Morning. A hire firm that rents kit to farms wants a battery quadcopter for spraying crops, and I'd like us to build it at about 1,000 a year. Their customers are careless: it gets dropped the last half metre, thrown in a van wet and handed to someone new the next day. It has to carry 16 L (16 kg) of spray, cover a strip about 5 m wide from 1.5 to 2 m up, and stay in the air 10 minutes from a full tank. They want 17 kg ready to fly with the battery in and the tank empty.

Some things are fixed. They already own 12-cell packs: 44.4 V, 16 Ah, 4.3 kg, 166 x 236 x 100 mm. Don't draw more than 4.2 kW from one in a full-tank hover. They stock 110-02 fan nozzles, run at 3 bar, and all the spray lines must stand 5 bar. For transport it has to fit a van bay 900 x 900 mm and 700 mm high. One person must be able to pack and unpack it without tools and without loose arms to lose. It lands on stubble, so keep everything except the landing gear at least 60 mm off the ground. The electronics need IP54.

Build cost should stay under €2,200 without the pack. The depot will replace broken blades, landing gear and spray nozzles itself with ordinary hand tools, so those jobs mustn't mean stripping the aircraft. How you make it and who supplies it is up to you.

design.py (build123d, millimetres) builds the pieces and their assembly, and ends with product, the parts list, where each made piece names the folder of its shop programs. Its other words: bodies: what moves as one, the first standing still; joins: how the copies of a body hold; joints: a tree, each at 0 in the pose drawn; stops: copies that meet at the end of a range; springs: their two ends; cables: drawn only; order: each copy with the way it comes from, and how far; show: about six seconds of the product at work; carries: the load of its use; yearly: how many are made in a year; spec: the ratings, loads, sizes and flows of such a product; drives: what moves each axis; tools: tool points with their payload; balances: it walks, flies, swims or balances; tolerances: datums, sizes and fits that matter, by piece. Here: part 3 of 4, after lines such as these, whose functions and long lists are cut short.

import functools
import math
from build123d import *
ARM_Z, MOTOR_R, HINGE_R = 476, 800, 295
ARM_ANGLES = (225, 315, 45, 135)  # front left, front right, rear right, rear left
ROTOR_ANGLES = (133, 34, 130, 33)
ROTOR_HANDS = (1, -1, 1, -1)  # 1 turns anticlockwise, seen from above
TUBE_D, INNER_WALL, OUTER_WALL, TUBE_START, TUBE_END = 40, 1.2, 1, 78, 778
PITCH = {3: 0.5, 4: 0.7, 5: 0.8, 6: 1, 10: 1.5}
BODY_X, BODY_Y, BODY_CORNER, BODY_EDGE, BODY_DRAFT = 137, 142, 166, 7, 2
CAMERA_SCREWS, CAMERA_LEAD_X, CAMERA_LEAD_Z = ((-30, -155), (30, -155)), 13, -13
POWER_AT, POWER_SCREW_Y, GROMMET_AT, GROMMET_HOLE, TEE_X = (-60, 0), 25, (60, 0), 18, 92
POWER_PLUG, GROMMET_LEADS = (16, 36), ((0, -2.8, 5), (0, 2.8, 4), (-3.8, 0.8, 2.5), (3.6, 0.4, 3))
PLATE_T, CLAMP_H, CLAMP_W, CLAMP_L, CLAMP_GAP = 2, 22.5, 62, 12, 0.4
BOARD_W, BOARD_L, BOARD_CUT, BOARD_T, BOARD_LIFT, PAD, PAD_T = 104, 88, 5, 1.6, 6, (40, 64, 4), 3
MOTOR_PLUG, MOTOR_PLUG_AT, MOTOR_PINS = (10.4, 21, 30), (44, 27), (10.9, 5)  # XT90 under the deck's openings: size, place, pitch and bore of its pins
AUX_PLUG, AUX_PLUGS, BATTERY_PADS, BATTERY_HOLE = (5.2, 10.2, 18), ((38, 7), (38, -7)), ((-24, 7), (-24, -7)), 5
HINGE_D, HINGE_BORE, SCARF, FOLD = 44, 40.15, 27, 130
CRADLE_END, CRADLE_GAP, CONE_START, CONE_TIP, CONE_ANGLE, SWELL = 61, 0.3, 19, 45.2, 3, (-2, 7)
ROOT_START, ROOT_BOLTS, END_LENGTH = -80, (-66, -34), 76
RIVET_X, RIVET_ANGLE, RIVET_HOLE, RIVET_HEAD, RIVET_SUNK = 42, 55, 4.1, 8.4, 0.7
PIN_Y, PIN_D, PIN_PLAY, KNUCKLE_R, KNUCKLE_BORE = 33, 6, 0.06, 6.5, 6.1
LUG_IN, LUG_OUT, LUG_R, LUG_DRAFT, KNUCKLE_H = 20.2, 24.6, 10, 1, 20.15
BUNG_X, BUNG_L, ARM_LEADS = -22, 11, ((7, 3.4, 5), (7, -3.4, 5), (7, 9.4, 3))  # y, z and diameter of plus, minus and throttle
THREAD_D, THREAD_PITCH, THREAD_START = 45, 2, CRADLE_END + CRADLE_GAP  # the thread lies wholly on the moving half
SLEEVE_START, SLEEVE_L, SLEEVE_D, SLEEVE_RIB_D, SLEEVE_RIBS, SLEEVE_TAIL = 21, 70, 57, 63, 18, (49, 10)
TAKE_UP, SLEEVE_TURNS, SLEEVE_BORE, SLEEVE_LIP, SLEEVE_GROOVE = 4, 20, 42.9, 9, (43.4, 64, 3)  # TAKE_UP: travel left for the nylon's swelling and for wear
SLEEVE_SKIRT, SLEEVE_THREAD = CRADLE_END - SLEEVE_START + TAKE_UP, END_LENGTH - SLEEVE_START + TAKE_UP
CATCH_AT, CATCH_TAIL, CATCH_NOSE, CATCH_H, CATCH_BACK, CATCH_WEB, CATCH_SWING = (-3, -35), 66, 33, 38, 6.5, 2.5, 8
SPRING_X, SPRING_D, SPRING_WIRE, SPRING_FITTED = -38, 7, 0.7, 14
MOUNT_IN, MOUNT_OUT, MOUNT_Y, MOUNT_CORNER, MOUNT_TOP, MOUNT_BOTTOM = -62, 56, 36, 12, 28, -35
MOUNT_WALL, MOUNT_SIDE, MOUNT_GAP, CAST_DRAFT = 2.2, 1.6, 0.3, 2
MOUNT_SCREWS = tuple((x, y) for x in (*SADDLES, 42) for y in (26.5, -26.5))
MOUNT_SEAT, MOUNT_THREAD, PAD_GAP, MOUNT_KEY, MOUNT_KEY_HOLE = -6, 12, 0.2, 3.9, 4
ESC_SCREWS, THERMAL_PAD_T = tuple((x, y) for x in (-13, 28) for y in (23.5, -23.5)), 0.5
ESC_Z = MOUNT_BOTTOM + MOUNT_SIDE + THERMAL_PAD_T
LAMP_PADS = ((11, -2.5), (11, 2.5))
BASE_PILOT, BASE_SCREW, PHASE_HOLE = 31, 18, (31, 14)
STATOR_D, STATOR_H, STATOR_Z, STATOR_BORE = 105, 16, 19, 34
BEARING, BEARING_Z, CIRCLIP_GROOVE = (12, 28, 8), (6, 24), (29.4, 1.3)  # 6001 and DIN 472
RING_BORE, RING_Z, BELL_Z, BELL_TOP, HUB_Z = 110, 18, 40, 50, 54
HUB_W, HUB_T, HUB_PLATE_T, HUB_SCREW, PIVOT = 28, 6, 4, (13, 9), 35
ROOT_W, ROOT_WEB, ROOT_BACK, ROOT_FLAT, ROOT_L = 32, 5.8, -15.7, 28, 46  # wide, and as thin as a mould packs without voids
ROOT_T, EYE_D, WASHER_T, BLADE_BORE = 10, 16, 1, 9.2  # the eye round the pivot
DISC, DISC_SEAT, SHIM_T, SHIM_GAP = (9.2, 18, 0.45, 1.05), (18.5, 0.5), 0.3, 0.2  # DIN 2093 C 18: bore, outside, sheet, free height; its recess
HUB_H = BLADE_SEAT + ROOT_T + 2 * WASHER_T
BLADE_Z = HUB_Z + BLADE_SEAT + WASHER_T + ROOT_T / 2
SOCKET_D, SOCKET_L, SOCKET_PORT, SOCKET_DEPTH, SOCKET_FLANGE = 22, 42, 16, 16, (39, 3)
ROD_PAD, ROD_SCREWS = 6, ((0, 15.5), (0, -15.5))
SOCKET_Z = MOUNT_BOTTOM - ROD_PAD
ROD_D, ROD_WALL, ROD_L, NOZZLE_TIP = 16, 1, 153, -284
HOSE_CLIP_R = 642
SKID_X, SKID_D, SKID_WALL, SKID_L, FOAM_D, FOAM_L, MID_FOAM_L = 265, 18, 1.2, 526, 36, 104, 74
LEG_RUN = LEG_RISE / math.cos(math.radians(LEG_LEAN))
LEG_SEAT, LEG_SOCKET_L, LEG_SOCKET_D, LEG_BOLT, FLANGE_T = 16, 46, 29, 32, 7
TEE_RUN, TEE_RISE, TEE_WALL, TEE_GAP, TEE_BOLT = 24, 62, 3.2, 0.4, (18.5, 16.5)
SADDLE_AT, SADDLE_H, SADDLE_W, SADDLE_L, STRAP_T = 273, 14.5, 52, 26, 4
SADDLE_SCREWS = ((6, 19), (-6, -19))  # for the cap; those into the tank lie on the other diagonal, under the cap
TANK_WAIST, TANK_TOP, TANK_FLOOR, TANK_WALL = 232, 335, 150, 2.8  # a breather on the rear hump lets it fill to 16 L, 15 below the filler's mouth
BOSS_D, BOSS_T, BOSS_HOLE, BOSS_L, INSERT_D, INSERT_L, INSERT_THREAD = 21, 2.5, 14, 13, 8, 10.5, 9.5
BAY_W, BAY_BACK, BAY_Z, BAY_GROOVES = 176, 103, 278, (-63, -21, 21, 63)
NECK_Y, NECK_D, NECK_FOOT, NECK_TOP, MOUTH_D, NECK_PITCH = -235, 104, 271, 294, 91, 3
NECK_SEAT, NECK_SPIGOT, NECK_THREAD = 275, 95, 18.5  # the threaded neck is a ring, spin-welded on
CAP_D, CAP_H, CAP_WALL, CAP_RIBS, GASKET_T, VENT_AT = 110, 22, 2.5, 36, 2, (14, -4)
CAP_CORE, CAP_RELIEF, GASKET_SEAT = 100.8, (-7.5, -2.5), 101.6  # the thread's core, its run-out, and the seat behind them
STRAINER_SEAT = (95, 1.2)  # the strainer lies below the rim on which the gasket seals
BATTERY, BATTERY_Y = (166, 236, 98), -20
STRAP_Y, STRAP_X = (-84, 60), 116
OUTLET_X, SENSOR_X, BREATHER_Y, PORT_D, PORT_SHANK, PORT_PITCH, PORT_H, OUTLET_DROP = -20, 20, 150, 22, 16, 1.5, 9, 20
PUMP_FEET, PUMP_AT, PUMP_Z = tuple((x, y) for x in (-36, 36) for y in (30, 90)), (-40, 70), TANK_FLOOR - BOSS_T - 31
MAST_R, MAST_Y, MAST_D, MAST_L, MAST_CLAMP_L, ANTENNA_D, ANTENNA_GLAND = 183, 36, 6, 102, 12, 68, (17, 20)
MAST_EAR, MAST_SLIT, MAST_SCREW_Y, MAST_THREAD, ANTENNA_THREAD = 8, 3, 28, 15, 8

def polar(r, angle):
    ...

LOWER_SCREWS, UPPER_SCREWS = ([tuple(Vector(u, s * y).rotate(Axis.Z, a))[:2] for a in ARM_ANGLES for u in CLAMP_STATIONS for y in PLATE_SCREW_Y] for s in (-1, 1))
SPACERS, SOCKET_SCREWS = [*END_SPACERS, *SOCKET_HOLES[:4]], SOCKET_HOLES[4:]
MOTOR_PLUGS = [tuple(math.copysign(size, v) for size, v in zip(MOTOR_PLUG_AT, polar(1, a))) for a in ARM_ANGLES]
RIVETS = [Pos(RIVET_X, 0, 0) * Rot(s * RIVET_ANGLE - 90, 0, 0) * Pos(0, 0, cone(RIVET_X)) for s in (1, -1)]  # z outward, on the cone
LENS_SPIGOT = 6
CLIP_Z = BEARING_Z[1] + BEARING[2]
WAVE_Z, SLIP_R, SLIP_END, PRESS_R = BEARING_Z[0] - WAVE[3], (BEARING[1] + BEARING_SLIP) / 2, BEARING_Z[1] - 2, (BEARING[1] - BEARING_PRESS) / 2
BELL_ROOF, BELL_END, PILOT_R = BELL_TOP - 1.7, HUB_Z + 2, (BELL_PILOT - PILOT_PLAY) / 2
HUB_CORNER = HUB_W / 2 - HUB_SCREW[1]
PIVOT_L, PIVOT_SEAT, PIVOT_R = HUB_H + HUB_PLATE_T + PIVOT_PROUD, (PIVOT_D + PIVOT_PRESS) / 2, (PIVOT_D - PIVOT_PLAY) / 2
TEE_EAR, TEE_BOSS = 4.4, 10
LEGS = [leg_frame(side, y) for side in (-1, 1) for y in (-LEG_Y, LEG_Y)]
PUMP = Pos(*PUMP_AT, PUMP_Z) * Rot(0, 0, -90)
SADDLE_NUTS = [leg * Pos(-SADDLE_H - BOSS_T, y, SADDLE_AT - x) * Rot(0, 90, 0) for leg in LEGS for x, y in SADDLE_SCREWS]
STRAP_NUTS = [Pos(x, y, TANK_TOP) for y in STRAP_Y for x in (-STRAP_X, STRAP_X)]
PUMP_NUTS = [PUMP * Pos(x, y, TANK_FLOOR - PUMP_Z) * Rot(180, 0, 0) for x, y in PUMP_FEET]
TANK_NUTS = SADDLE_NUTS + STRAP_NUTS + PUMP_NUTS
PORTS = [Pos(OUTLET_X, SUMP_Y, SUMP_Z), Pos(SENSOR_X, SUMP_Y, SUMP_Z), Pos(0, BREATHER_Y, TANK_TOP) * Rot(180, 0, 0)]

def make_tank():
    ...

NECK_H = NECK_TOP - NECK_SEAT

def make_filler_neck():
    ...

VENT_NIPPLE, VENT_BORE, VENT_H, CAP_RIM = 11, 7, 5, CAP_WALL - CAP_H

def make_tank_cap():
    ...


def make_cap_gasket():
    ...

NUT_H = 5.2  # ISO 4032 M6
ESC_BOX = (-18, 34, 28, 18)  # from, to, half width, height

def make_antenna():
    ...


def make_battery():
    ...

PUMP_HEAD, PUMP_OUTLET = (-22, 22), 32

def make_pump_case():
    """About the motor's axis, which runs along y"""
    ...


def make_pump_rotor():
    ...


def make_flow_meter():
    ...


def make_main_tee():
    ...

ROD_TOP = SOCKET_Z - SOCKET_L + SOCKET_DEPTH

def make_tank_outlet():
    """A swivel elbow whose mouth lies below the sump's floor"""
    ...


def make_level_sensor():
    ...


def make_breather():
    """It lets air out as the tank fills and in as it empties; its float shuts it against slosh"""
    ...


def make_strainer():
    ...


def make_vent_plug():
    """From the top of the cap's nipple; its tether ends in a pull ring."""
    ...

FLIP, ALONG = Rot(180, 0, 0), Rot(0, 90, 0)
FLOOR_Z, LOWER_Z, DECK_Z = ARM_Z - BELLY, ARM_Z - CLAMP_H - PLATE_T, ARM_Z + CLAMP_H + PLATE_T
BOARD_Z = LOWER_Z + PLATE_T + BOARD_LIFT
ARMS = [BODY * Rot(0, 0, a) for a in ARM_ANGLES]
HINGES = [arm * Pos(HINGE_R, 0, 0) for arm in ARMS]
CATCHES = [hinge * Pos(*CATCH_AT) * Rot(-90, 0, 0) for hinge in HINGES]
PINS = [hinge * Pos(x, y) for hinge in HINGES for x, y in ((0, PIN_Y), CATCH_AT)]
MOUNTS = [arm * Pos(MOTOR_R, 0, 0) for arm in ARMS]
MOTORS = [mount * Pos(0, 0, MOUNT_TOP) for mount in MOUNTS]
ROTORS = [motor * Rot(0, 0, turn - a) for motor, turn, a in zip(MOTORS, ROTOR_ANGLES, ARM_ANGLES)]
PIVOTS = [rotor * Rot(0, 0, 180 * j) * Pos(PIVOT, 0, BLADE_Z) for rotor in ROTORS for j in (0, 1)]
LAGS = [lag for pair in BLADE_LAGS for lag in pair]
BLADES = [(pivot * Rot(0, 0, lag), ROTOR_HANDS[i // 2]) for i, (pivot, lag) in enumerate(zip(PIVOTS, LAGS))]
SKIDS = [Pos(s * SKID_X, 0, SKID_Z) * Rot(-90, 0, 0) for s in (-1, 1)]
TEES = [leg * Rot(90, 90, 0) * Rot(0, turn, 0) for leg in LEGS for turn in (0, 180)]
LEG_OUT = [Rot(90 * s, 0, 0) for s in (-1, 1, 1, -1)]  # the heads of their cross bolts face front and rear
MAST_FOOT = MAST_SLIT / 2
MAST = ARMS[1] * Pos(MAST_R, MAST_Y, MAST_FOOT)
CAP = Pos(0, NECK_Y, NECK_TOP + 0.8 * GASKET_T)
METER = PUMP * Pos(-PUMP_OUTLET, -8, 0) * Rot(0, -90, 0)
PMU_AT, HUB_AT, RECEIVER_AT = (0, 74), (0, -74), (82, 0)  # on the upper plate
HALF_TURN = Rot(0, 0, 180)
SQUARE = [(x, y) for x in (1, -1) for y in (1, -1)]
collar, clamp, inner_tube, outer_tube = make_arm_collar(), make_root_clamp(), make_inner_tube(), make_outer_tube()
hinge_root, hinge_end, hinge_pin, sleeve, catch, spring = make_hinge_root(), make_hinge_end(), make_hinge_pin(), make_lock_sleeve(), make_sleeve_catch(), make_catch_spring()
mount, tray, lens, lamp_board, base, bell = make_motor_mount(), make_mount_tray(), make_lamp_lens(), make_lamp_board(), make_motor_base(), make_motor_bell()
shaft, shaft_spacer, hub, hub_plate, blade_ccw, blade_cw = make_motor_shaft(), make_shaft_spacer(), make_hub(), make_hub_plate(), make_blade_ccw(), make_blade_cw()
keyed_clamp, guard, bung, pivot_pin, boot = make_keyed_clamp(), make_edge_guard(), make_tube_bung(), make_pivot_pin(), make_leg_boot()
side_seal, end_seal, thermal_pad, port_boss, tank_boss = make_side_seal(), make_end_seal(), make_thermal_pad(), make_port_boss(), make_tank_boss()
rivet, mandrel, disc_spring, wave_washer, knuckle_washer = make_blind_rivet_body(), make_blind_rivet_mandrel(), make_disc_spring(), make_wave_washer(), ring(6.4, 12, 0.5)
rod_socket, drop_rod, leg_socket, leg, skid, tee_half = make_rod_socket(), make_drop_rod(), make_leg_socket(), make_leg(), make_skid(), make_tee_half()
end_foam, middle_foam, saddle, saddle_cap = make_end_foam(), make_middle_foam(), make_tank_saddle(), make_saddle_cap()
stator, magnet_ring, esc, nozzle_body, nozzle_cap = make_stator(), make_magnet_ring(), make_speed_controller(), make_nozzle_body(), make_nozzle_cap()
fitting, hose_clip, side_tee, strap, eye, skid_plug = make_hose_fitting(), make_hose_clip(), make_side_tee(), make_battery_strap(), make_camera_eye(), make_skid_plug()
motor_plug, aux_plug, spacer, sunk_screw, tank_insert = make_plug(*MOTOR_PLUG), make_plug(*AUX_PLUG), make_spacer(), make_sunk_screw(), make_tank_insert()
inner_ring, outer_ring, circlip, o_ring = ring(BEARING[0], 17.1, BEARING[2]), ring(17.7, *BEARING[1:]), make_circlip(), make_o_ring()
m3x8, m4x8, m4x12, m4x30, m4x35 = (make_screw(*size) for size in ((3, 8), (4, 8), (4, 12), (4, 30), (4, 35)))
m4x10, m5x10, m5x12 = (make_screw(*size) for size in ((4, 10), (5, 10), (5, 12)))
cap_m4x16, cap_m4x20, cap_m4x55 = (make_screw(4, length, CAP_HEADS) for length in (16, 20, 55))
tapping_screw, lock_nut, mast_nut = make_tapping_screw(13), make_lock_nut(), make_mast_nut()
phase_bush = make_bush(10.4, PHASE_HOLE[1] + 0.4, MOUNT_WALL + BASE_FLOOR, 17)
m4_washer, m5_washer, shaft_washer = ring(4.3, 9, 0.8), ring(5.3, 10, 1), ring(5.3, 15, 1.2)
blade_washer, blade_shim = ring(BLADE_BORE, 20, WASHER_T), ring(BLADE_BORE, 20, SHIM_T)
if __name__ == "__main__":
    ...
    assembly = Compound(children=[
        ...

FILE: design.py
        ARMS[1] * Pos(MAST_R, MAST_SCREW_Y, -MAST_EAR) * FLIP * cap_m4x16,  # Mast screw, thread lock-1
        *[MAST * Pos(0, 0, z) * mast_nut for z in (MAST_EAR - MAST_FOOT, MAST_L - ANTENNA_THREAD - NUT_H)],  # Mast nut
        MAST * Pos(0, 0, MAST_L - ANTENNA_THREAD) * make_antenna(),  # Satellite antenna-1
        *[arm * Pos(BODY_CORNER, 0, 0) * ALONG * collar for arm in ARMS],  # Arm collar
        *[at * inner_tube for at in HINGES],  # Inner tube
        *[at * hinge_root for at in HINGES],  # Hinge root
        *[at * Pos(x, 0, LUG_OUT) * cap_m4x55 for at in HINGES for x in ROOT_BOLTS],  # Root bolt
        *[at * Pos(x, 0, -LUG_OUT) * FLIP * lock_nut for at in HINGES for x in ROOT_BOLTS],  # Root nut
        *[at * Pos(0, 0, LUG_OUT) * hinge_pin for at in PINS],  # Hinge pin
        *[at * Pos(0, 0, -LUG_OUT) * FLIP * m4_washer for at in PINS],  # Pin washer
        *[at * Pos(0, 0, -LUG_OUT - 0.8) * FLIP * m4x8 for at in PINS],  # Pin screw, thread lock
        *[at * catch for at in CATCHES],  # Sleeve catch
        *[at * Pos(SPRING_X, 0, CATCH_WEB - CATCH_BACK) * spring for at in CATCHES],  # Catch spring
        *[at * hinge_end for at in HINGES],  # Hinge end
        *[at * outer_tube for at in HINGES],  # Outer tube
        *[at * place * Pos(0, 0, -RIVET_SUNK) * rivet for at in HINGES for place in RIVETS],  # Hinge rivet
        *[at * place * Pos(0, 0, -RIVET_SUNK) * mandrel for at in HINGES for place in RIVETS],  # Rivet mandrel
        *[at * Pos(0, PIN_Y) * side * Pos(0, 0, KNUCKLE_H) * knuckle_washer for at in HINGES for side in (Pos(), FLIP)],  # Knuckle wave washer
        *[at * side * guard for at in HINGES for side in (Pos(), Pos(2 * SCARF, 0, 0) * HALF_TURN)],  # Edge guard
        *[at * Pos(x, 0, 0) * bung for at in HINGES for x in (BUNG_X, TUBE_END - HINGE_R - BUNG_L)],  # Tube bung
        *[at * Pos(SLEEVE_START + SLEEVE_GROOVE[1] + SLEEVE_GROOVE[2] / 2, 0, 0) * ALONG * o_ring for at in HINGES],  # Sleeve O-ring
        *[at * Pos(SLEEVE_START, 0, 0) * ALONG * sleeve for at in HINGES],  # Lock sleeve
        *[arm * Pos(HOSE_CLIP_R, 0, 0) * ALONG * hose_clip for arm in ARMS],  # Hose clip
        *[at * mount for at in MOUNTS],  # Motor mount
        *[at * tray for at in MOUNTS],  # Mount tray
        *[at * Pos(x, y, MOUNT_SEAT) * FLIP * cap_m4x16 for at in MOUNTS for x, y in MOUNT_SCREWS],  # Mount screw, thread lock
        *[at * Pos(0, 0, ESC_Z) * esc for at in MOUNTS],  # Speed controller
        *[at * Pos(0, 0, ESC_Z) * thermal_pad for at in MOUNTS],  # Thermal pad
        *[at * Pos(x, y, MOUNT_BOTTOM) * FLIP * m3x8 for at in MOUNTS for x, y in ESC_SCREWS],  # Tray screw, thread lock
        *[at * Pos(MOUNT_OUT, 0, 0) * ALONG * lens for at in MOUNTS],  # Lamp lens
        *[at * Pos(MOUNT_OUT - LENS_SPIGOT - BOARD_T, 0, 0) * ALONG * lamp_board for at in MOUNTS],  # Lamp board
        *[at * base for at in MOTORS],  # Motor base
        *[at * Pos(x * BASE_SCREW, y * BASE_SCREW, -MOUNT_WALL) * FLIP * m4x10 for at in MOTORS for x, y in SQUARE],  # Motor screw, thread lock
        *[at * Pos(PHASE_HOLE[0], 0, -MOUNT_WALL) * phase_bush for at in MOTORS],  # Phase bush
        *[at * Pos(0, 0, STATOR_Z) * stator for at in MOTORS],  # Stator
        *[at * Pos(0, 0, z) * outer_ring for at in MOTORS for z in BEARING_Z],  # Bearing outer ring
        *[at * Pos(0, 0, z) * inner_ring for at in MOTORS for z in BEARING_Z],  # Bearing inner ring
        *[at * Pos(0, 0, WAVE_Z) * wave_washer for at in MOTORS],  # Preload wave washer
        *[at * Pos(0, 0, BEARING_Z[0] + BEARING[2]) * shaft_spacer for at in ROTORS],  # Shaft spacer
        *[at * Pos(0, 0, CLIP_Z + 0.05) * circlip for at in MOTORS],  # Circlip
        *[at * shaft for at in ROTORS],  # Motor shaft
        *[at * bell for at in ROTORS],  # Motor bell
        *[at * Pos(0, 0, RING_Z) * magnet_ring for at in ROTORS],  # Magnet ring
        *[at * Pos(0, 0, BELL_END) * shaft_washer for at in ROTORS],  # Shaft washer
        *[at * Pos(0, 0, BELL_END + 1.2) * m5x10 for at in ROTORS],  # Shaft screw, thread lock
        *[at * Pos(0, 0, HUB_Z) * hub for at in ROTORS],  # Propeller hub
        *[at * Pos(0, 0, HUB_Z + HUB_H) * hub_plate for at in ROTORS],  # Hub plate
        *[at * Pos(x * HUB_SCREW[0], y * HUB_SCREW[1], HUB_Z + HUB_H + HUB_PLATE_T) * m4x30 for at in ROTORS for x, y in SQUARE],  # Hub screw, thread lock
        *[at * Pos(0, 0, HUB_Z - BLADE_Z) * pivot_pin for at in PIVOTS],  # Pivot pin
        *[at * Pos(0, 0, -ROOT_T / 2 - WASHER_T - SHIM_T) * disc_spring for at in PIVOTS],  # Disc spring
        *[at * Pos(0, 0, -ROOT_T / 2 - WASHER_T - SHIM_T) * blade_shim for at in PIVOTS],  # Pivot shim
        *[at * Pos(0, 0, z) * blade_washer for z in (-ROOT_T / 2 - WASHER_T, ROOT_T / 2) for at in PIVOTS],  # Friction washer
        *[at * Pos(0, 0, HUB_Z - BLADE_Z + PIVOT_L) * shaft_washer for at in PIVOTS],  # Pivot washer
        *[at * Pos(0, 0, HUB_Z - BLADE_Z + PIVOT_L + 1.2) * m5x10 for at in PIVOTS],  # Pivot screw, thread lock
        *[at * blade_ccw for at, hand in BLADES if hand > 0],  # Propeller blade CCW
        *[at * blade_cw for at, hand in BLADES if hand < 0],  # Propeller blade CW
        *[at * Pos(0, 0, SOCKET_Z) * rod_socket for at in MOUNTS],  # Rod socket
        *[at * Pos(x, y, SOCKET_Z - SOCKET_FLANGE[1]) * FLIP * m4x10 for at in MOUNTS for x, y in ROD_SCREWS],  # Rod screw, thread lock
        *[at * Pos(-SOCKET_D / 2, 0, SOCKET_Z - SOCKET_PORT) * Rot(0, -90, 0) * fitting for at in MOUNTS],  # Hose fitting
        *[at * Pos(0, 0, ROD_TOP - ROD_L) * drop_rod for at in MOUNTS],  # Drop rod
        *[at * Pos(0, 0, ROD_TOP - ROD_L) * nozzle_body for at in MOUNTS],  # Nozzle body
        *[at * Pos(0, 0, NOZZLE_TIP) * nozzle_cap for at in MOUNTS],  # Nozzle cap
        *[at * Pos(0, 0, LEG_RUN) * leg_socket for at in LEGS],  # Leg socket
        *[Pos(x, y, LOWER_Z + PLATE_T) * m4x8 for x, y in SOCKET_SCREWS],  # Socket screw, thread lock
        *[at * Pos(0, 0, LEG_RUN - LEG_SEAT) * leg for at in LEGS],  # Leg
        *[at * Pos(0, 0, LEG_RUN - LEG_BOLT) * out * Pos(0, 0, LEG_SOCKET_D / 2 - 0.2) * m4x35 for at, out in zip(LEGS, LEG_OUT)],  # Leg bolt
        *[at * Pos(0, 0, LEG_RUN - LEG_BOLT) * out * FLIP * Pos(0, 0, LEG_SOCKET_D / 2 - 0.2) * lock_nut for at, out in zip(LEGS, LEG_OUT)],  # Leg nut
        *[at * tee_half for at in TEES],  # Tee half
        *[at * Pos(*TEE_BOLT, TEE_EAR) * tapping_screw for at in TEES],  # Tee screw
        *[at * skid for at in SKIDS],  # Skid
        *[at * end * Pos(0, 0, SKID_L / 2 - FOAM_L) * end_foam for at in SKIDS for end in (FLIP, Pos())],  # End foam
        *[at * Pos(0, 0, -MID_FOAM_L / 2) * middle_foam for at in SKIDS],  # Middle foam
        *[at * end * Pos(0, 0, SKID_L / 2) * skid_plug for at in SKIDS for end in (FLIP, Pos())],  # Skid plug
        make_tank(),  # Tank-1
        *[at * tank_boss for at in TANK_NUTS],  # Tank boss
        *[at * tank_insert for at in TANK_NUTS],  # Tank insert
        *[at * Pos(0, 0, SADDLE_AT) * Rot(0, -90, 0) * saddle for at in LEGS],  # Tank saddle
        *[at * Pos(0, 0, SADDLE_AT) * ALONG * saddle_cap for at in LEGS],  # Saddle cap
        *[at * Pos(0, 0, BOSS_T + SADDLE_H - CLAMP_GAP - 0.1) * sunk_screw for at in SADDLE_NUTS],  # Tank screw, thread lock
        *[at * Pos(CLAMP_GAP + STRAP_T, y, SADDLE_AT + x) * ALONG * m4x12 for at in LEGS for x, y in SADDLE_SCREWS],  # Saddle screw, thread lock
        Pos(0, NECK_Y, NECK_SEAT) * make_filler_neck(),  # Filler neck-1
        Pos(0, NECK_Y, NECK_TOP - STRAINER_SEAT[1]) * make_strainer(),  # Strainer-1
        CAP * make_tank_cap(),  # Tank cap-1
        CAP * Pos(0, 0, -GASKET_T) * make_cap_gasket(),  # Cap gasket-1
        CAP * Pos(*VENT_AT, CAP_WALL + VENT_H) * Rot(0, 0, -12) * make_vent_plug(),  # Vent plug-1
        *[at * port_boss for at in PORTS],  # Port boss
        PORTS[0] * make_tank_outlet(),  # Tank outlet-1
        PORTS[1] * make_level_sensor(),  # Level sensor-1
        PORTS[2] * make_breather(),  # Tank breather-1
        PUMP * make_pump_case(),  # Pump case-1
        PUMP * make_pump_rotor(),  # Pump rotor-1
        *[at * Pos(0, 0, BOSS_T + 3) * m5x12 for at in PUMP_NUTS],  # Pump screw, thread lock
        METER * make_flow_meter(),  # Flow meter-1
        METER * Pos(0, 0, 56) * make_main_tee(),  # Main tee-1
        Pos(0, BATTERY_Y, BAY_Z) * make_battery(),  # Battery-1
        *[Pos(0, y, BAY_Z) * strap for y in STRAP_Y],  # Battery strap
        *[at * Pos(0, 0, BOSS_T + 1.5) * m5_washer for at in STRAP_NUTS],  # Strap washer
        *[at * Pos(0, 0, BOSS_T + 2.5) * m5x12 for at in STRAP_NUTS],  # Strap screw, thread lock
    ])


# ---------------------------------------------------------------- product

def point(place, x=0, y=0, z=0):
    return [round(v, 3) + 0.0 for v in (place * Pos(x, y, z)).position]


def way(place, x=0, y=0, z=0):
    return [round(v, 5) + 0.0 for v in (place * Pos(x, y, z)).position - place.position]


def copies(name, count, group=0):
    """The names of one group of so many copies."""
    return [f"{name}-{group * count + i + 1}" for i in range(count)]


def thread(male, d, start, end, pitch=None):
    return {"male": male, "d": d, "pitch": pitch or PITCH[d], "from": list(start), "to": list(end)}


def made(name, material, finish, **more):
    return {name: {"folder": name.lower().replace(" ", "_"), "material": material, "finish": finish, **more}}


def bought(name, sold_as, finish, grams, material="ABS", **more):
    return {name: {"bought": sold_as, "finish": finish, "grams": grams, "material": material, **more}}


def standard(names, sold_as, finish="stainless steel"):
    return {name: {"bought": sold_as, "finish": finish} for name in names.split(", ")}


def put(names, direction=None, travel=30):
    names = [names] if isinstance(names, str) else names
    return {"put": names, "from": direction, "travel": travel} if direction else {"put": names}


def group(name, steps, direction=None, travel=30):
    return [{"group": name, "steps": steps}, put("@" + name, direction, travel)]


UP, DOWN = [0, 0, 1], [0, 0, -1]
RED, BLACK, WHITE, BLACK_PAINT, SILVER = "#b50d24 plastic", "#1b1b1d plastic", "#f0eff5 plastic", "#1a1a1c paint", "#c4c6c9 paint"
ALU, CAST, NYLON, STAINLESS = "aluminium 6061-T6", "aluminium A380", "PA6-GF30", "stainless steel 303"
MOTOR = "frameless outrunner motor 105 x 16, 100 KV, 12S, 3.5 N m, sensorless"
PUMP_UNIT = "brushless motor 44.4 V 60 W with sensorless driver and diaphragm pump head, 5 L/min, 5 bar"
CAMERA, NOZZLE = "FPV camera 12 V 6 W with two LED lamps", "flat fan nozzle 110-02 with drip-stop valve and bayonet cap"
STANDOFF, STANDOFF_THREADS = "hexagon standoff M4 x 45 + 8, male-female, aluminium", [thread(True, 4, (0, 0, 0), (0, 0, -8)), thread(False, 4, (0, 0, 2 * CLAMP_H), (0, 0, 2 * CLAMP_H - 9))]
BOSS = "blind spin-weld tank boss, HDPE, with stainless M5 insert"
RIVET = "blind rivet 4 x 8, countersunk, aluminium, grip 3 to 5"
PORT_THREADS = [thread(True, PORT_SHANK, (0, 0, -PORT_H), (0, 0, 2), PORT_PITCH)]

pieces = {
    **made("Canopy", "ASA", RED), **made("Lower shell", "ASA", RED), **made("Arm collar", "rubber EPDM", "black rubber"),
    **made("Nose bracket", "aluminium 5052-H32", "#b50d24 paint"),
    **made("Lower plate", ALU, BLACK_PAINT), **made("Upper plate", ALU, BLACK_PAINT), **made("Root clamp", CAST, "aluminium"), **made("Keyed clamp", CAST, "aluminium"),
    **made("Leg boot", "rubber EPDM", "black rubber"), **made("Edge guard", "rubber EPDM", "black rubber"), **made("Tube bung", "rubber EPDM", "black rubber"),
    **made("Power board", "FR4", "green"), **made("Lamp board", "FR4", "white"), **made("Damping pad", "foam", "black foam"),
    **made("Mast clamp", ALU, BLACK_PAINT),
    **made("Mast", "stainless steel 304", "blackened steel", threads=[thread(True, MAST_D, (0, 0, 0), (0, 0, MAST_THREAD)), thread(True, MAST_D, (0, 0, MAST_L), (0, 0, MAST_L - MAST_THREAD))]),
    **made("Inner tube", ALU, BLACK_PAINT), **made("Outer tube", ALU, BLACK_PAINT),
    **made("Hinge root", CAST, BLACK_PAINT),
    **made("Hinge end", CAST, BLACK_PAINT, threads=[thread(True, THREAD_D, (END_LENGTH, 0, 0), (THREAD_START, 0, 0), THREAD_PITCH)]),
    **made("Lock sleeve", NYLON, BLACK, threads=[thread(False, THREAD_D, (0, 0, SLEEVE_SKIRT), (0, 0, SLEEVE_THREAD), THREAD_PITCH)]),
    **made("Hinge pin", STAINLESS, "stainless steel"), **made("Sleeve catch", NYLON, BLACK), **made("Catch spring", "stainless steel 304", "stainless steel"),
    **made("Motor mount", CAST, SILVER), **made("Mount tray", CAST, SILVER), **made("Lamp lens", "PC", "#a9e8bf plastic"),
    **made("Motor base", CAST, SILVER), **made("Motor bell", CAST, SILVER), **made("Motor shaft", STAINLESS, "stainless steel"),
    **made("Pivot pin", STAINLESS, "stainless steel"), **made("Shaft spacer", ALU, "aluminium"), **made("Propeller hub", ALU, "aluminium"), **made("Hub plate", ALU, "aluminium"),
    **made("Propeller blade CCW", NYLON, BLACK), **made("Propeller blade CW", NYLON, BLACK),

    **made("Rod socket", ALU, BLACK_PAINT), **made("Drop rod", ALU, BLACK_PAINT),
    **made("Leg socket", CAST, BLACK_PAINT), **made("Leg", ALU, BLACK_PAINT), **made("Skid", ALU, BLACK_PAINT), **made("Tee half", NYLON, BLACK),
    **made("End foam", "foam", "black foam"), **made("Middle foam", "foam", "black foam"),
    **made("Tank saddle", ALU, BLACK_PAINT), **made("Saddle cap", ALU, BLACK_PAINT),
    **made("Tank", "HDPE", WHITE), **made("Filler neck", "HDPE", WHITE, threads=[thread(True, NECK_D, (0, 0, NECK_H - 2.5), (0, 0, NECK_H - NECK_THREAD), NECK_PITCH)]),
    **made("Tank cap", "PP", "#0b7ff0 plastic", threads=[thread(False, NECK_D, (0, 0, CAP_RIM), (0, 0, CAP_RELIEF[0]), NECK_PITCH)]),
    **made("Cap gasket", "rubber FKM", "black rubber"),
    **standard("Tee screw", "TAPPING 3.5x13"), **standard("Knuckle wave washer", "DIN137 M6"), **standard("Shell insert, Canopy insert, Floor insert", "INSERT M4x6", "brass"),
    **standard("Board standoff", "STANDOFF M3x8"),
    **standard("Nose bolt", "ISO7380 M4x12"),
    **{f"{name}, nylon patch": {"bought": size, "finish": "stainless steel"} for name, size in (
        ("Floor screw", "ISO7380 M3x8"), ("Camera screw", "ISO7380 M4x8"), ("Canopy screw", "ISO7380 M4x10"), ("Inlet screw", "ISO4762 M4x16"))},
    **standard("Nose nut, Root nut, Leg nut", "ISO10511 M4"), **standard("Mast nut", "ISO4032 M6"),
    **standard("Root bolt", "ISO4762 M4x55"), **standard("Leg bolt", "ISO7380 M4x35"),
    **standard("Pin washer", "ISO7089 M4"), **standard("Strap washer", "ISO7089 M5"),
    **standard("Sleeve O-ring", "ORING 39x2", "black rubber"), **standard("Bearing outer ring, Bearing inner ring", "BEARING 6001"),
    **{f"{name}, thread lock": {"bought": size, "finish": "stainless steel"} for name, size in (
        ("Board screw", "ISO7380 M3x8"), ("Clamp bolt", "ISO4762 M4x20"), ("Plate screw", "ISO7380 M4x10"), ("Deck screw", "ISO7380 M4x8"), ("Pin screw", "ISO7380 M4x8"), ("Socket screw", "ISO7380 M4x8"),
        ("Mast screw", "ISO4762 M4x16"), ("Mount screw", "ISO4762 M4x16"), ("Motor screw", "ISO7380 M4x10"), ("Shaft screw", "ISO7380 M5x10"), ("Hub screw", "ISO7380 M4x30"),
        ("Pivot screw", "ISO7380 M5x10"), ("Rod screw", "ISO7380 M4x10"), ("Saddle screw", "ISO7380 M4x12"), ("Tank screw", "ISO10642 M5x25"), ("Pump screw", "ISO7380 M5x12"),
        ("Strap screw", "ISO7380 M5x12"), ("Tray screw", "ISO7380 M3x8"))},
    **bought("Spacer", STANDOFF, "#b3202a paint", 5, ALU, threads=STANDOFF_THREADS), **bought("Canopy post", STANDOFF, "#b3202a paint", 5, ALU, threads=STANDOFF_THREADS),
    **bought("Tank boss", BOSS, WHITE, 2, "HDPE"),
    **bought("Tank insert", BOSS, "stainless steel", 3, "stainless steel 304", threads=[thread(False, 5, (0, 0, BOSS_T), (0, 0, -INSERT_THREAD))]),
    **bought("Hinge rivet", RIVET, "aluminium", 0.33, "aluminium AlMg3.5", set=True), **bought("Rivet mandrel", RIVET, "zinc steel", 0.37, "mild steel"),
    **bought("Circlip", "bore circlip DIN 472 28 x 1.2", "stainless steel", 2, "stainless spring steel 301", flexible=True),
    **bought("Shaft washer", "large washer ISO 7093 M5", "stainless steel", 1.4, "stainless steel 304"),
    **bought("Pivot washer", "large washer ISO 7093 M5", "stainless steel", 1.4, "stainless steel 304"),
    **bought("Pivot shim", "shim ring 9.2 x 20 x 0.3, stainless", "stainless steel", 0.6, "stainless steel 304"),
    **bought("Disc spring", "disc spring DIN 2093 C, 18 x 9.2 x 0.45, stainless, 200 N", "stainless steel", 0.7, "stainless spring steel 301", flexible=True),
    **bought("Preload wave washer", "wave spring washer for bearing 6001, 27.6 x 23 x 0.3, 40 N", "stainless steel", 0.4, "stainless spring steel 301", flexible=True),
    **bought("Thermal pad", "thermal pad 52 x 56 x 0.5, 3 W/m K", "grey rubber", 4, "silicone"),
    **bought("Side seal", "self-adhesive EPDM foam strip 1.2 x 1.5", "black foam", 0.1, "foam"), **bought("End seal", "self-adhesive EPDM foam strip 1.2 x 1.5", "black foam", 0.1, "foam"),
    **bought("Friction washer", "PTFE washer 9.2 x 20 x 1", "white plastic", 0.55, "PTFE"),
    **bought("Grommet", "multi-hole rubber sealing grommet for an 18 mm hole", "black rubber", 2, "rubber EPDM"),
    **bought("Phase bush", "rubber cable bush for a 14 mm hole", "black rubber", 1, "rubber EPDM"),
    **bought("Port boss", "spin-weld tank boss M16 x 1.5", WHITE, 4, "HDPE", threads=[thread(False, PORT_SHANK, (0, 0, -PORT_H), (0, 0, TANK_WALL), PORT_PITCH)]),
    **bought("Skid plug", "ribbed rubber plug for 18 x 1.2 tube", "black rubber", 4, "rubber EPDM"),
    **bought("Stator", MOTOR, "copper", 430, "electrical steel M270-35A"), **bought("Magnet ring", MOTOR, "blackened steel", 161, "mild steel S235"),
    **bought("Speed controller", "potted FOC speed controller 12S 44.4 V 80 A, 120 A peak, with lamp output", "#2a2c30 paint", 85, ALU,
             threads=[thread(False, 3, (x, y, 0), (x, y, 7)) for x, y in ESC_SCREWS]),
    **bought("Flight controller", "agricultural flight controller 5 V with gyroscopes, accelerometers and barometer", "#33363b paint", 87, ALU),
    **bought("Power module", "power module 12S to 5 V 3 A and 12 V 3 A, reports pack voltage", "#202124 paint", 41, ALU),
    **bought("Bus hub", "CAN hub 12 V with pump, flow meter and level inputs", BLACK, 35),
    **bought("Radio receiver", "2.4 GHz control and video receiver 12 V", BLACK, 25),
    **bought("Satellite antenna", "GNSS antenna with compass 5 V", "#262626 plastic", 45, "ASA", threads=[thread(False, MAST_D, (0, 0, 0), (0, 0, ANTENNA_THREAD + 1))]),
    **bought("Camera", CAMERA, BLACK, 60, "ASA", threads=[thread(False, 4, (x, y, 0), (x, y, 8)) for x, y in CAMERA_SCREWS]),
    **bought("Camera lamp", CAMERA, "#fff8e4 plastic", 3, "PC"), **bought("Camera lens", CAMERA, "#10161f plastic", 3, "glass"),
    **bought("Power socket", "anti-spark power connector 150 A, 300 A for 10 s", BLACK, 22, "PA6-GF30"),
    **bought("Battery plug", "anti-spark power connector 150 A, 300 A for 10 s", BLACK, 18, "PA6-GF30"),
    **bought("Motor plug", "XT90 plug and socket 90 A", "#f0b400 plastic", 15, "PA6"), **bought("Auxiliary plug", "XT30 plug and socket 15 A", "#f0b400 plastic", 2, "PA6"),
    **bought("Battery", "lithium polymer battery 12S 44.4 V 16 Ah 710 Wh 25 C with protection and thermistor", "#efede6 plastic", 4300),
    **bought("Battery strap", "webbing battery strap 25 mm with buckle and eyelets", "black fabric", 18, "fabric"),
    **bought("Pump case", PUMP_UNIT, BLACK, 330, "PP-GF30", threads=[thread(False, 12, (-PUMP_OUTLET, -8, 0), (10 - PUMP_OUTLET, -8, 0), 1)]),
    **bought("Pump rotor", PUMP_UNIT, "steel", 60, "stainless steel 420"),
    **bought("Flow meter", "pulse flow meter 0.2 to 6 L/min, 5 V", BLACK, 45, "acetal (POM)", threads=[thread(True, 12, (0, 0, 0), (0, 0, -8), 1), thread(False, 12, (0, 0, 44), (0, 0, 35), 1)]),
    **bought("Main tee", "push-in tee M12 x 1, 8 mm hose", BLACK, 14, "acetal (POM)", threads=[thread(True, 12, (0, 0, -12), (0, 0, -20), 1)]),
    **bought("Side tee", "push-in tee, 8 mm hose, with mounting boss", BLACK, 12, "acetal (POM)", threads=[thread(False, 3, (0, 0, 12), (0, 0, 5.5))]),
    **bought("Hose fitting", "push-in fitting, M10 x 1 taper with thread sealant, 8 mm hose", "#1d2238 plastic", 6, "acetal (POM)", threads=[thread(True, 10, (0, 0, 0), (0, 0, -6.5), 1)]),
    **bought("Hose clip", "hose clip, 8 mm hose on 40 mm tube", BLACK, 2, "PA6"),
    **bought("Nozzle body", NOZZLE, BLACK, 32, "PA6-GF30"), **bought("Nozzle cap", NOZZLE, "#12a878 plastic", 8, "acetal (POM)"),
    **bought("Tank outlet", "swivel elbow M16 x 1.5 with FKM seal and screen, 12 mm hose", BLACK, 24, "PP", threads=PORT_THREADS),
    **bought("Level sensor", "empty-tank sensor 5 V, M16 x 1.5 with FKM seal", BLACK, 15, "PP", threads=PORT_THREADS),
    **bought("Tank breather", "tank breather with roll-over float, M16 x 1.5 with FKM seal", WHITE, 8, "PP", threads=PORT_THREADS),
    **bought("Strainer", "filler strainer basket for a 91 mm mouth", "white plastic", 20, "PP"),
    **bought("Vent plug", "tethered breather plug 7 mm with one-way valve", "#e8eef8 plastic", 2, "silicone"),
}

BLADE_SWING = 180 - math.degrees(math.atan2(HUB_SCREW[1], PIVOT - HUB_SCREW[0]) + math.asin((ROOT_W / 2 + HUB_CORNER) / math.hypot(PIVOT - HUB_SCREW[0], HUB_SCREW[1])))
UNSCREWED = 360 * SLEEVE_TURNS
SLID_BACK = 360 * (HOSE_CLIP_R - HINGE_R - SLEEVE_START - SLEEVE_L) / THREAD_PITCH  # the sleeve leaves its thread after six turns, then slides to the hose clip; both count as turns here
LOCK = ", thread lock"
bodies, joints, stops, springs, joins, drives, stubs, arms, nozzles, propellers = {"frame": ["Lower plate-1"]}, [], [], [], [], [], [], [], [], []


def stowed(k):
    """The turns of a rotor and its blades that lay both blades back along the arm."""
    return {f"rotor {k + 1}": (ARM_ANGLES[k] + 90 - ROTOR_ANGLES[k]) % 360, f"blade {2 * k + 1}": 90 - LAGS[2 * k], f"blade {2 * k + 2}": -90 - LAGS[2 * k + 1]}


def pinned(n):
    return [put(f"Hinge pin-{n}", UP, 55), put(f"Pin washer-{n}", DOWN, 10), put(f"Pin screw{LOCK}-{n}", DOWN, 12)]


def freed(k):
    return {f"catch {k + 1}": CATCH_SWING, f"sleeve {k + 1}": UNSCREWED, **stowed(k)}


for k, (hinge, mount_at) in enumerate(zip(HINGES, MOUNTS)):
    n, out, inward, ahead = k + 1, way(hinge, 1), way(hinge, -1), (k + 1) % 4
    one = lambda name: f"{name}-{n}"
    blades = copies("Propeller blade " + ("CCW" if ROTOR_HANDS[k] > 0 else "CW"), 2, k // 2)
    lower_washers, upper_washers = copies("Friction washer", 2, k), copies("Friction washer", 2, k + 4)
    outer_rings, inner_rings = copies("Bearing outer ring", 2, k), copies("Bearing inner ring", 2, k)
    guards, bungs, rivets, mandrels, knuckle_washers, pivot_pins = (
        copies(name, 2, k) for name in ("Edge guard", "Tube bung", "Hinge rivet", "Rivet mandrel", "Knuckle wave washer", "Pivot pin"))
    lower_clamps, upper_clamps = ([f"{name}-{i}" for name in ("Keyed clamp", "Root clamp")] for i in (n, n + 4))
    bodies[f"arm {n}"] = [*map(one, ("Outer tube", "Hinge end", "Hose clip", "Motor mount", "Mount tray", "Speed controller", "Lamp lens", "Lamp board", "Motor base",
                                     "Stator", "Phase bush", "Preload wave washer", "Circlip", "Thermal pad", "Rod socket", "Hose fitting", "Drop rod", "Nozzle body", "Nozzle cap")),
                          *outer_rings, *copies("Mount screw" + LOCK, 6, k), *copies("Motor screw" + LOCK, 4, k), *copies("Tray screw" + LOCK, 4, k),
                          *copies("Rod screw" + LOCK, 2, k), *rivets, *mandrels, *knuckle_washers, guards[1], bungs[1]]
    bodies[f"sleeve {n}"], bodies[f"catch {n}"] = [one("Lock sleeve"), one("Sleeve O-ring")], [one("Sleeve catch")]
    bodies[f"rotor {n}"] = [*map(one, ("Motor bell", "Motor shaft", "Shaft spacer", "Magnet ring", "Shaft washer", "Shaft screw" + LOCK, "Propeller hub", "Hub plate")), *inner_rings,
                            *copies("Hub screw" + LOCK, 4, k), *pivot_pins, *lower_washers, *upper_washers,
                            *(copy for name in ("Disc spring", "Pivot shim", "Pivot washer", "Pivot screw" + LOCK) for copy in copies(name, 2, k))]
    joints += [
        {"name": f"fold {n}", "type": "hinge", "on": "frame", "moves": f"arm {n}", "at": point(hinge, 0, PIN_Y), "axis": UP, "range": [0, FOLD],
         "after": {**freed(k), **freed(ahead), f"fold {ahead + 1}": FOLD / 2, **stowed((k + 2) % 4)}, "holds_by": [knuckle_washers[0], one("Hinge root")]},
        {"name": f"sleeve {n}", "type": "screw", "on": f"arm {n}", "moves": f"sleeve {n}", "at": point(hinge, SLEEVE_START), "axis": out, "pitch": THREAD_PITCH,
         "range": [0, SLID_BACK], "after": {f"catch {n}": CATCH_SWING}, "holds_by": [one("Sleeve O-ring"), one("Outer tube")]},
        {"name": f"catch {n}", "type": "hinge", "on": "frame", "moves": f"catch {n}", "at": point(hinge, *CATCH_AT), "axis": DOWN, "range": [0, CATCH_SWING]},
        {"name": f"rotor {n}", "type": "hinge", "on": f"arm {n}", "moves": f"rotor {n}", "at": point(MOTORS[k]), "axis": UP}]
    stops += [{"joint": f"fold {n}", "at": at, "between": [one("Hinge end"), one("Hinge root")]} for at in (0, FOLD)]
    stops.append({"joint": f"sleeve {n}", "at": SLID_BACK, "between": [one("Lock sleeve"), one("Hose clip")]})
    stops += [{"joint": f"catch {n}", "at": at, "between": [one("Sleeve catch"), one("Hinge root")]} for at in (0, CATCH_SWING)]
    for j, blade in enumerate(blades):
        i = 2 * k + j
        ends = [round(s * BLADE_SWING - LAGS[i], 1) for s in (-1, 1)]
        bodies[f"blade {i + 1}"] = [blade]
        joints.append({"name": f"blade {i + 1}", "type": "hinge", "on": f"rotor {n}", "moves": f"blade {i + 1}", "at": point(PIVOTS[i]), "axis": UP, "range": ends,
                       "holds_by": [upper_washers[j], blade]})
        stops += [{"joint": f"blade {i + 1}", "at": at, "between": [blade, one("Propeller hub")]} for at in ends]
    springs.append({"copy": one("Catch spring"), "from": ["frame", point(CATCHES[k], SPRING_X, 0, CATCH_WEB - CATCH_BACK + SPRING_FITTED)],
                    "to": [f"catch {n}", point(CATCHES[k], SPRING_X, 0, CATCH_WEB - CATCH_BACK)]})
    drives.append({"joint": f"rotor {n}", "by": [one("Stator"), one("Magnet ring")], "rated": 3.5, "peak": 7, "speed": 4300 * 6})  # unloaded; 3860 rpm with its blades
    joins += [[one(a), one(b), how] for a, b, how in (
        ("Inner tube", "Hinge root", "glue"), ("Outer tube", "Hinge end", "glue"), ("Hose clip", "Outer tube", "clamp"), ("Motor mount", "Outer tube", "clamp"),
        ("Mount tray", "Outer tube", "clamp"), ("Lamp board", "Lamp lens", "glue"), ("Lamp lens", "Motor mount", "glue"),
        ("Stator", "Motor base", "glue"), ("Phase bush", "Motor mount", "press"), ("Circlip", "Motor base", "snap"), ("Magnet ring", "Motor bell", "press"),
        ("Drop rod", "Rod socket", "glue"), ("Drop rod", "Nozzle body", "glue"))]
    joins += [[name, one(to), how] for names, to, how in (
        (lower_clamps + upper_clamps, "Inner tube", "clamp"), (outer_rings[1:], "Motor base", "press"), (pivot_pins, "Propeller hub", "press"),
        ([guards[0], bungs[0]], "Inner tube", "press"), ([guards[1], bungs[1]], "Outer tube", "press")) for name in names]
    joins += [[*pair, "crimp"] for pair in zip(mandrels, rivets)]
    stubs += group(f"stub {n}", [
        put(one("Inner tube")), put(bungs[0], out, 80), put(guards[0], out, 60), put(one("Hinge root"), out, 140), put(copies("Root bolt", 2, k), UP, 60), put(copies("Root nut", 2, k), DOWN, 12),
        *([put("Mast clamp-1", inward, 120), put(f"Mast screw{LOCK}-1", DOWN)] if k == 1 else []),
        put(one("Arm collar"), inward, 110), put(lower_clamps, DOWN, 25), put(upper_clamps, UP, 25),
        put(copies("Clamp bolt" + LOCK, 2, k), DOWN, 35), put(copies("Clamp bolt" + LOCK, 2, k + 4), UP, 35)], UP, 70)
    motor = group(f"motor {n}", [
        put(one("Motor base")), put(one("Preload wave washer"), UP, 35), put([outer_rings[0], inner_rings[0]], UP, 35), put(one("Shaft spacer"), UP),
        put([outer_rings[1], inner_rings[1]], UP), put(one("Circlip"), UP, 10),
        put(one("Stator"), UP), put(one("Motor shaft"), DOWN, 62), *group(f"bell {n}", [put(one("Motor bell")), put(one("Magnet ring"), DOWN, 10)], UP, 45),
        put(one("Shaft washer"), UP, 10), put(one("Shaft screw" + LOCK), UP, 15)], UP, 10)
    arms += [
        *group(f"outer arm {n}", [put(one("Outer tube")), put(one("Hinge end"), inward, 90), *(put(names, way(hinge * at, z=1), 15) for *names, at in zip(rivets, mandrels, RIVETS)),
                                  put(guards[1], inward, 60), put(bungs[1], out, 15), put(knuckle_washers[0], UP, 10), put(knuckle_washers[1], DOWN, 10)], out, 75),
        *pinned(2 * n - 1),
        *group(f"lock sleeve {n}", [put(one("Lock sleeve")), put(one("Sleeve O-ring"), out, 10)], out, 475), put(one("Hose clip"), out, 135),
        put(one("Catch spring"), way(hinge, 0, -1), 10), put(one("Sleeve catch"), way(hinge, 0, -1), 25), *pinned(2 * n),
        *group(f"power unit {n}", [put(one("Motor mount")), *motor, put(copies("Motor screw" + LOCK, 4, k), DOWN, 40), put(one("Phase bush"), DOWN, 35),
                                   *group(f"lamp {n}", [put(one("Lamp lens")), put(one("Lamp board"), inward, 10)], DOWN)], UP, 40),
        *group(f"tray {n}", [put(one("Mount tray")), put(one("Thermal pad"), UP, 40), put(one("Speed controller"), UP, 40), put(copies("Tray screw" + LOCK, 4, k), DOWN, 15)], DOWN, 40),
        put(copies("Mount screw" + LOCK, 6, k), DOWN, 55)]
    nozzles += [put(one("Rod socket"), DOWN, 10), put(copies("Rod screw" + LOCK, 2, k), DOWN, 50), put(one("Hose fitting"), inward, 12), put(one("Drop rod"), DOWN, 22),
                put([one("Nozzle body"), one("Nozzle cap")], DOWN, 20)]
    propellers += [*group(f"hub {n}", [put(one("Propeller hub")), put(pivot_pins, DOWN)], UP, 15), put(copies("Disc spring", 2, k), UP, 20), put(copies("Pivot shim", 2, k), UP, 20),
                   put(lower_washers, UP, 20), put(blades, UP, 20), put(upper_washers, UP, 10), put(one("Hub plate"), UP, 10), put(copies("Hub screw" + LOCK, 4, k), UP, 35),
                   put(copies("Pivot washer", 2, k), UP, 10), put(copies("Pivot screw" + LOCK, 2, k), UP, 15)]

bodies["pump"], bodies["cap"] = ["Pump rotor-1"], ["Tank cap-1", "Cap gasket-1", "Vent plug-1"]
joints += [{"name": "pump", "type": "hinge", "on": "frame", "moves": "pump", "at": point(PUMP), "axis": way(PUMP, y=1)},
           {"name": "cap", "type": "screw", "on": "frame", "moves": "cap", "at": point(CAP), "axis": UP, "pitch": NECK_PITCH, "range": [0, 6 * 360], "comes_out": True,
            "holds_by": ["Cap gasket-1", "Filler neck-1"]}]
drives.append({"joint": "pump", "by": ["Pump case-1", "Pump rotor-1"], "rated": 0.15, "peak": 0.3, "speed": 3000 * 6})
# The shells' inserts are set with heat, the avionics stick on foam tape, and the rubber plugs have a barb besides their grip
joins += [[name, to, how] for names, to, how in (
    (copies("Shell insert", 4) + copies("Floor insert", 2), "Lower shell-1", "press"), (copies("Board standoff", 4), "Lower plate-1", "press"),
    (copies("Motor plug", 4) + copies("Auxiliary plug", 2), "Power board-1", "solder"), (["Flight controller-1"], "Damping pad-1", "glue"),
    (["Damping pad-1", "Power module-1", "Bus hub-1", "Radio receiver-1"], "Upper plate-1", "glue"), (["Mast clamp-1"], "Inner tube-2", "clamp"),
    (["Filler neck-1", *copies("Tank boss", len(TANK_NUTS)), *copies("Port boss", len(PORTS))], "Tank-1", "weld"),
    (copies("Leg boot", 4) + copies("Side seal", 2) + copies("End seal", 2), "Lower shell-1", "glue"), (copies("Canopy insert", 4), "Canopy-1", "press"),
    (["Grommet-1"], "Lower shell-1", "snap"), (["Strainer-1"], "Filler neck-1", "rests"), (["Cap gasket-1", "Vent plug-1"], "Tank cap-1", "press")) for name in names]

legs, skids, saddles, caps = [], [], [], []
for i, leg_at in enumerate(LEGS):
    head = way(leg_at * LEG_OUT[i], z=1)
    legs += [put(f"Leg boot-{i + 1}", way(leg_at, z=-1), 60), put(f"Leg-{i + 1}", way(leg_at, z=-1), 40), put(f"Leg bolt-{i + 1}", head, 45), put(f"Leg nut-{i + 1}", [-v for v in head], 15)]
    saddles += [put(f"Tank saddle-{i + 1}", way(leg_at, 1), 10), put(copies("Tank screw" + LOCK, 2, i), way(leg_at, 1), 30)]
    caps += [put(f"Saddle cap-{i + 1}", way(leg_at, 1), 20), put(copies("Saddle screw" + LOCK, 2, i), way(leg_at, 1), 20)]
    joins += [[f"{name}-{i + 1}", f"Leg-{i + 1}", "clamp"] for name in ("Tank saddle", "Saddle cap")]
    joins += [[name, tube, "clamp"] for name in copies("Tee half", 2, i) for tube in (f"Leg-{i + 1}", f"Skid-{i // 2 + 1}")]
for s in (0, 1):
    (front, rear), (front_plug, rear_plug) = copies("End foam", 2, s), copies("Skid plug", 2, s)
    joins += [[name, f"Skid-{s + 1}", "press"] for name in (front, rear, front_plug, rear_plug, f"Middle foam-{s + 1}")]
    skids += group(f"skid {s + 1}", [put(f"Skid-{s + 1}"), put(f"Middle foam-{s + 1}", [0, 1, 0], 310), put(front, [0, -1, 0], 110), put(rear, [0, 1, 0], 110),
                                     put(front_plug, [0, -1, 0], 20), put(rear_plug, [0, 1, 0], 20)], DOWN, 20)
    for i in (2 * s, 2 * s + 1):
        outward, inboard = way(LEGS[i], 1), way(LEGS[i], -1)
        skids += [put(f"Tee half-{2 * i + 1}", outward, 20), put(f"Tee half-{2 * i + 2}", inboard, 20), put(f"Tee screw-{2 * i + 1}", outward, 20),
                  put(f"Tee screw-{2 * i + 2}", inboard, 20)]

# The leads are laid through bungs and guards as each arm is built, and plugged in through the deck's openings before the canopy goes on.
# Those for pump and sensors then hang through the grommet, and are plugged in at the tank.
order = [
    put("Lower shell-1"), put(copies("Shell insert", 4) + copies("Floor insert", 2), UP, 10), put("Grommet-1", DOWN, 10), put(["Power socket-1", "Battery plug-1"], DOWN, 20), put(copies("Side tee", 2), DOWN, 10),
    put(copies("Inlet screw, nylon patch", 2), DOWN), put(copies("Floor screw, nylon patch", 2), UP, 15),
    put("Nose bracket-1", DOWN, 10), put(copies("Nose bolt", 2), DOWN, 15), put(copies("Nose nut", 2), UP, 10),
    put(["Camera-1", "Camera lamp-1", "Camera lamp-2", "Camera lens-1"], [0, -1, 0], 50), put(copies("Camera screw, nylon patch", 2), DOWN, 15),
    *group("frame", [
        put("Lower plate-1"), put(copies("Board standoff", 4), DOWN, 12),
        *group("power board", [put("Power board-1"), put(copies("Motor plug", 4) + copies("Auxiliary plug", 2), UP, 10)], UP, 60),
        put(copies("Board screw" + LOCK, 4), UP, 15), *stubs, put(copies("Plate screw" + LOCK, len(LOWER_SCREWS)), DOWN, 15)], UP, 70),
    put(copies("Spacer", 4), UP, 60), put(copies("Leg socket", 4), DOWN, 40), put(copies("Socket screw" + LOCK, 8), UP, 60), put(copies("Spacer", 4, 1), UP, 60),
    put("Upper plate-1", UP), put(copies("Plate screw" + LOCK, len(UPPER_SCREWS), 1), UP, 15),
    put(copies("Deck screw" + LOCK, 8), UP, 15), put(["Damping pad-1", "Power module-1", "Bus hub-1", "Radio receiver-1"], UP, 20), put("Flight controller-1", UP, 20),
    *arms, put(copies("Side seal", 2) + copies("End seal", 2), UP, 60),
    *group("canopy", [put("Canopy-1"), put(copies("Canopy insert", 4), DOWN), put(copies("Canopy post", 4), DOWN)], UP, 80), put(copies("Canopy screw, nylon patch", 4), DOWN),
    *group("mast", [put("Mast-1"), put("Mast nut-1", DOWN, 15), put("Mast nut-2", UP, 20), put("Satellite antenna-1", UP, 15)], UP, 15), *legs,
    *group("tank", [
        put("Tank-1"), *(put([f"Tank boss-{i + 1}", f"Tank insert-{i + 1}"], way(at, z=1), 20) for i, at in enumerate(TANK_NUTS)), put("Filler neck-1", UP, 10),
        put(copies("Port boss", 2), DOWN, 10), put("Port boss-3", UP, 10), *saddles, put(["Tank outlet-1", "Level sensor-1"], DOWN, 35), put("Tank breather-1", UP, 15),
        *group("pump", [put(["Pump case-1", "Pump rotor-1"]), put("Flow meter-1", way(METER, z=1), 15), put("Main tee-1", way(METER, z=1), 15)], DOWN, 20),
        put(copies("Pump screw" + LOCK, 4), DOWN, 15), put("Battery-1", UP, 70), put(copies("Battery strap", 2), UP, 60), put(copies("Strap washer", 4), UP, 10),
        put(copies("Strap screw" + LOCK, 4), UP, 15)], DOWN, 400),
    *caps, *skids, put("Strainer-1", UP, 50),
    *group("cap", [put("Tank cap-1"), put("Cap gasket-1", DOWN, 25), put("Vent plug-1", UP, 10)], UP, 25), *nozzles, *propellers]


def lead(d, finish, *stations):
    """A cable or hose through stations of (body, place, point, heading)."""
    return {"d": d, "finish": finish, "through": [[body, point(place, *at), way(place, *Vector(heading).normalized())] for body, place, at, heading in stations]}


def fixed(d, finish, *stations):
    return lead(d, finish, *(("frame", Pos(), at, heading) for at, heading in stations))


# Supply rails, all from the 12S battery through the anti-spark plug, which is the cut-off; the pilot disarms by radio.
#   44.4 V, 95 A in hover with a full tank, 300 A for seconds: battery, plug, two 8 AWG leads, power board. It has no fuse, which would drop the aircraft.
#   44.4 V, 24 A in hover, 75 A for seconds for each rotor: XT90 plug (45 A lasting, 90 A peak), two 12 AWG leads in the arm, speed controller, three phases to the stator.
#   44.4 V, 1.4 A, fused at 5 A: XT30 plug, lead through the grommet, the pump's own driver.
#   44.4 V, 1 A, fused at 5 A: XT30 plug, power module, which gives 5 V 3 A and 12 V 3 A.
#   5 V: flight controller, and from it the antenna. 12 V: receiver and hub; the hub passes 12 V to the camera and 5 V to level sensor and flow meter.
#   12 V, 0.05 A from each speed controller: its lamp board.
# Signals: a throttle lead from the flight controller to each speed controller; the pump's throttle, the camera and both sensors end at the hub.
# The power module reports the pack's voltage to the flight controller, over the lead that feeds it.
# A lead of several cores is drawn as one cable, and the flow meter's cores run on from the level sensor
# The drives are sensorless and have no brakes. A rotor lifts 87 N at 2630 rpm and 3.3 N m, and 188 N at its peak of 7 N m.
# Each arm lead has a braided sleeve, and is gripped by the bungs at the hinge and at the motor. Between them it is set in a coil
# that stores 100 mm; the fold draws out 50 mm over the edge guards, and the coil takes it back.
# The battery is changed from the front: unplug it, open both buckles, lift it 35 mm and slide it out over the cap.
X, Y, Z = Vector(1, 0, 0), Vector(0, 1, 0), Vector(0, 0, 1)
HOSE_SAG = (42, 42, 72, 72)
COIL_START, COIL_R, COIL_PITCH, COIL_TURNS = 130, 13, 80, 3
HOSE, SHEATH, PLUS = "#bfc1c3 plastic", "black rubber", "#b01818 rubber"
cables = []
for k, (arm_at, hinge, mount_at) in enumerate(zip(ARMS, HINGES, MOUNTS)):
    arm, (sx, sy) = f"arm {k + 1}", (math.copysign(1, v) for v in polar(1, ARM_ANGLES[k]))
    plug_x, plug_y = MOTOR_PLUGS[k]
    starts = [[("frame", Pos(), (plug_x + sx * MOTOR_PLUG[0] / 2, plug_y + s * MOTOR_PINS[0] / 2, BOARD_Z + MOTOR_PLUG[2] - 3), sx * X + sy * Y)] for s in (1, -1)]
    starts.append([("frame", Pos(), (sx * 23.5, sy * 14, DECK_Z + 11), sx * X), ("frame", Pos(), (sx * 52, sy * 30, DECK_Z), 0.3 * sx * X + sy * Y - 0.7 * Z)])
    for (y, z, d), start, finish in zip(ARM_LEADS, starts, (PLUS, SHEATH, "#d8d8d8 rubber")):
        coil = [(arm, hinge, (COIL_START - 1.5 * z + COIL_PITCH * i / 4, *polar(COIL_R, 90 * i)), (COIL_PITCH / math.tau, *polar(COIL_R, 90 * i + 90))) for i in range(4 * COIL_TURNS + 1)]
        cables.append(lead(d, finish, *start, ("frame", arm_at, (TUBE_START + 22, y, z), X), ("frame", hinge, (ROOT_START, y, z), X), ("frame", hinge, (BUNG_X + BUNG_L, y, z), X),
                           (arm, hinge, (CRADLE_END, y, z), X), *coil, (arm, mount_at, (MOUNT_IN, y, z), X), (arm, mount_at, (TUBE_END - MOTOR_R, y, z), X),
                           (arm, mount_at, (2 + z, y, ESC_Z + ESC_BOX[3]), 0.5 * X - Z)))
    for y in (-3.45, 0, 3.45):
        cables.append(lead(3.4, SHEATH, (arm, mount_at, (28, y, ESC_Z + ESC_BOX[3]), Z), (arm, mount_at, (PHASE_HOLE[0], y, MOUNT_TOP - 6), Z),
                           (arm, mount_at, (PHASE_HOLE[0], y, MOUNT_TOP + 3), Z), (arm, mount_at, (39, y, MOUNT_TOP + STATOR_Z - 3), Z + X)))
    for (x, y), finish in zip(LAMP_PADS, (PLUS, SHEATH)):
        cables.append(lead(1.4, finish, (arm, mount_at, (ESC_BOX[1], y, ESC_Z + 14), X), (arm, mount_at, (MOUNT_OUT - LENS_SPIGOT - BOARD_T, y, -x), X)))
    cables.append(lead(8, HOSE, ("frame", Pos(), (sx * TEE_X, sy * 23, FLOOR_Z - 12), sy * Y), ("frame", Pos(), (sx * (TEE_X - 1), sy * 80, FLOOR_Z - 12), sy * Y),
                       ("frame", arm_at, (215, 0, -50), X), (arm, arm_at, (400, 0, -HOSE_SAG[k]), X + 0.03 * Z), (arm, arm_at, (HOSE_CLIP_R - 12, 0, -31), X), (arm, arm_at, (HOSE_CLIP_R + 14, 0, -31), X),
                       (arm, mount_at, (-SOCKET_D / 2 - 20, 0, SOCKET_Z - SOCKET_PORT), X)))
TEE_AT, BATTERY_FRONT = point(METER, z=56), BATTERY_Y - BATTERY[1] / 2
cables += [
    fixed(12, HOSE, (point(PORTS[0], -26, 0, -PORT_H - OUTLET_DROP), -X), ((-130, 5, PUMP_Z - 14), Y), (point(PUMP, 0, PUMP_HEAD[0] - 22), X)),
    fixed(8, HOSE, ((TEE_AT[0] - 23, TEE_AT[1], PUMP_Z), -X), ((-150, 80, TANK_FLOOR - 8), 0.6 * Z - 0.5 * X - Y), ((-183, 12, TANK_WAIST), Z), ((-146, 0, TANK_TOP + 3), Z + 0.4 * X),
          ((-TEE_X, 0, FLOOR_Z - 34), Z + 0.3 * X)),
    fixed(8, HOSE, ((TEE_AT[0] + 23, TEE_AT[1], PUMP_Z), X), ((105, 110, PUMP_Z - 10), X - Y), ((160, 10, TANK_FLOOR - 8), 0.6 * X - 0.6 * Y + Z), ((183, 0, TANK_WAIST), Z),
          ((146, 0, TANK_TOP + 3), Z - 0.4 * X), ((TEE_X, 0, FLOOR_Z - 34), Z - 0.3 * X)),
    *(fixed(7, SHEATH, ((-BATTERY[0] / 2 + 2, BATTERY_FRONT + 28 + 9 * j, TANK_TOP + 26), -X), ((-128 + 9 * j, BATTERY_FRONT + 55, TANK_TOP + 42), Y + 0.3 * Z),
            ((-98 + 4 * j, 7 - 14 * j - 22, FLOOR_Z - 44), X + 0.5 * Y), ((POWER_AT[0] - POWER_PLUG[0] / 2, 7 - 14 * j, FLOOR_Z - 24), X + 0.3 * Z)) for j in (0, 1)),
    *(fixed(6, finish, ((POWER_AT[0], y, FLOOR_Z + 10), Z), ((-43, y, BOARD_Z + 17), X), ((x, y, BOARD_Z + BOARD_T), -Z)) for (x, y), finish in zip(BATTERY_PADS, (PLUS, SHEATH))),
    fixed(5, SHEATH, ((AUX_PLUGS[1][0] + AUX_PLUG[1] / 2, AUX_PLUGS[1][1], BOARD_Z + 16), X), ((GROMMET_AT[0], -2.8, LOWER_Z + 2), -Z), ((GROMMET_AT[0], -2.8, FLOOR_Z - 6), -Z),
          ((120, 22, 375), X - Z), ((150, 22, TANK_TOP - 6), 0.4 * X - Z), ((181, 22, TANK_WAIST), -Z), ((140, 60, TANK_FLOOR + 10), -X - 0.7 * Z), (point(PUMP, 0, 96, 6), -X)),
    fixed(4, SHEATH, ((24, HUB_AT[1] + 6.5, DECK_Z + 6), X), ((40, -42, DECK_Z + 11), Y), ((51, -8, DECK_Z - 4), -Z), ((GROMMET_AT[0], 2.8, LOWER_Z + 2), -Z), ((GROMMET_AT[0], 2.8, FLOOR_Z - 6), -Z),
          ((120, 30, 375), X - Z), ((149, 30, TANK_TOP - 6), 0.4 * X - Z), ((180, 30, TANK_WAIST), -Z), ((135, -30, TANK_FLOOR + 8), -X - 0.7 * Z), (point(PORTS[1], 8, 0, -PORT_H - 10), -X)),
    fixed(2.5, SHEATH, ((24, HUB_AT[1] - 6.5, DECK_Z + 6), X), ((48, -50, DECK_Z + 14), Y), ((45, 0, DECK_Z - 4), -Z), ((GROMMET_AT[0] - 3.8, 0.8, LOWER_Z + 2), -Z),
          ((GROMMET_AT[0] - 3.8, 0.8, FLOOR_Z - 6), -Z), ((120, 16, 375), X - Z), ((150, 16, TANK_TOP - 6), 0.4 * X - Z), ((181, 16, TANK_WAIST), -Z),
          ((140, 54, TANK_FLOOR + 10), -X - 0.7 * Z), (point(PUMP, 8, 96, -6), -X)),
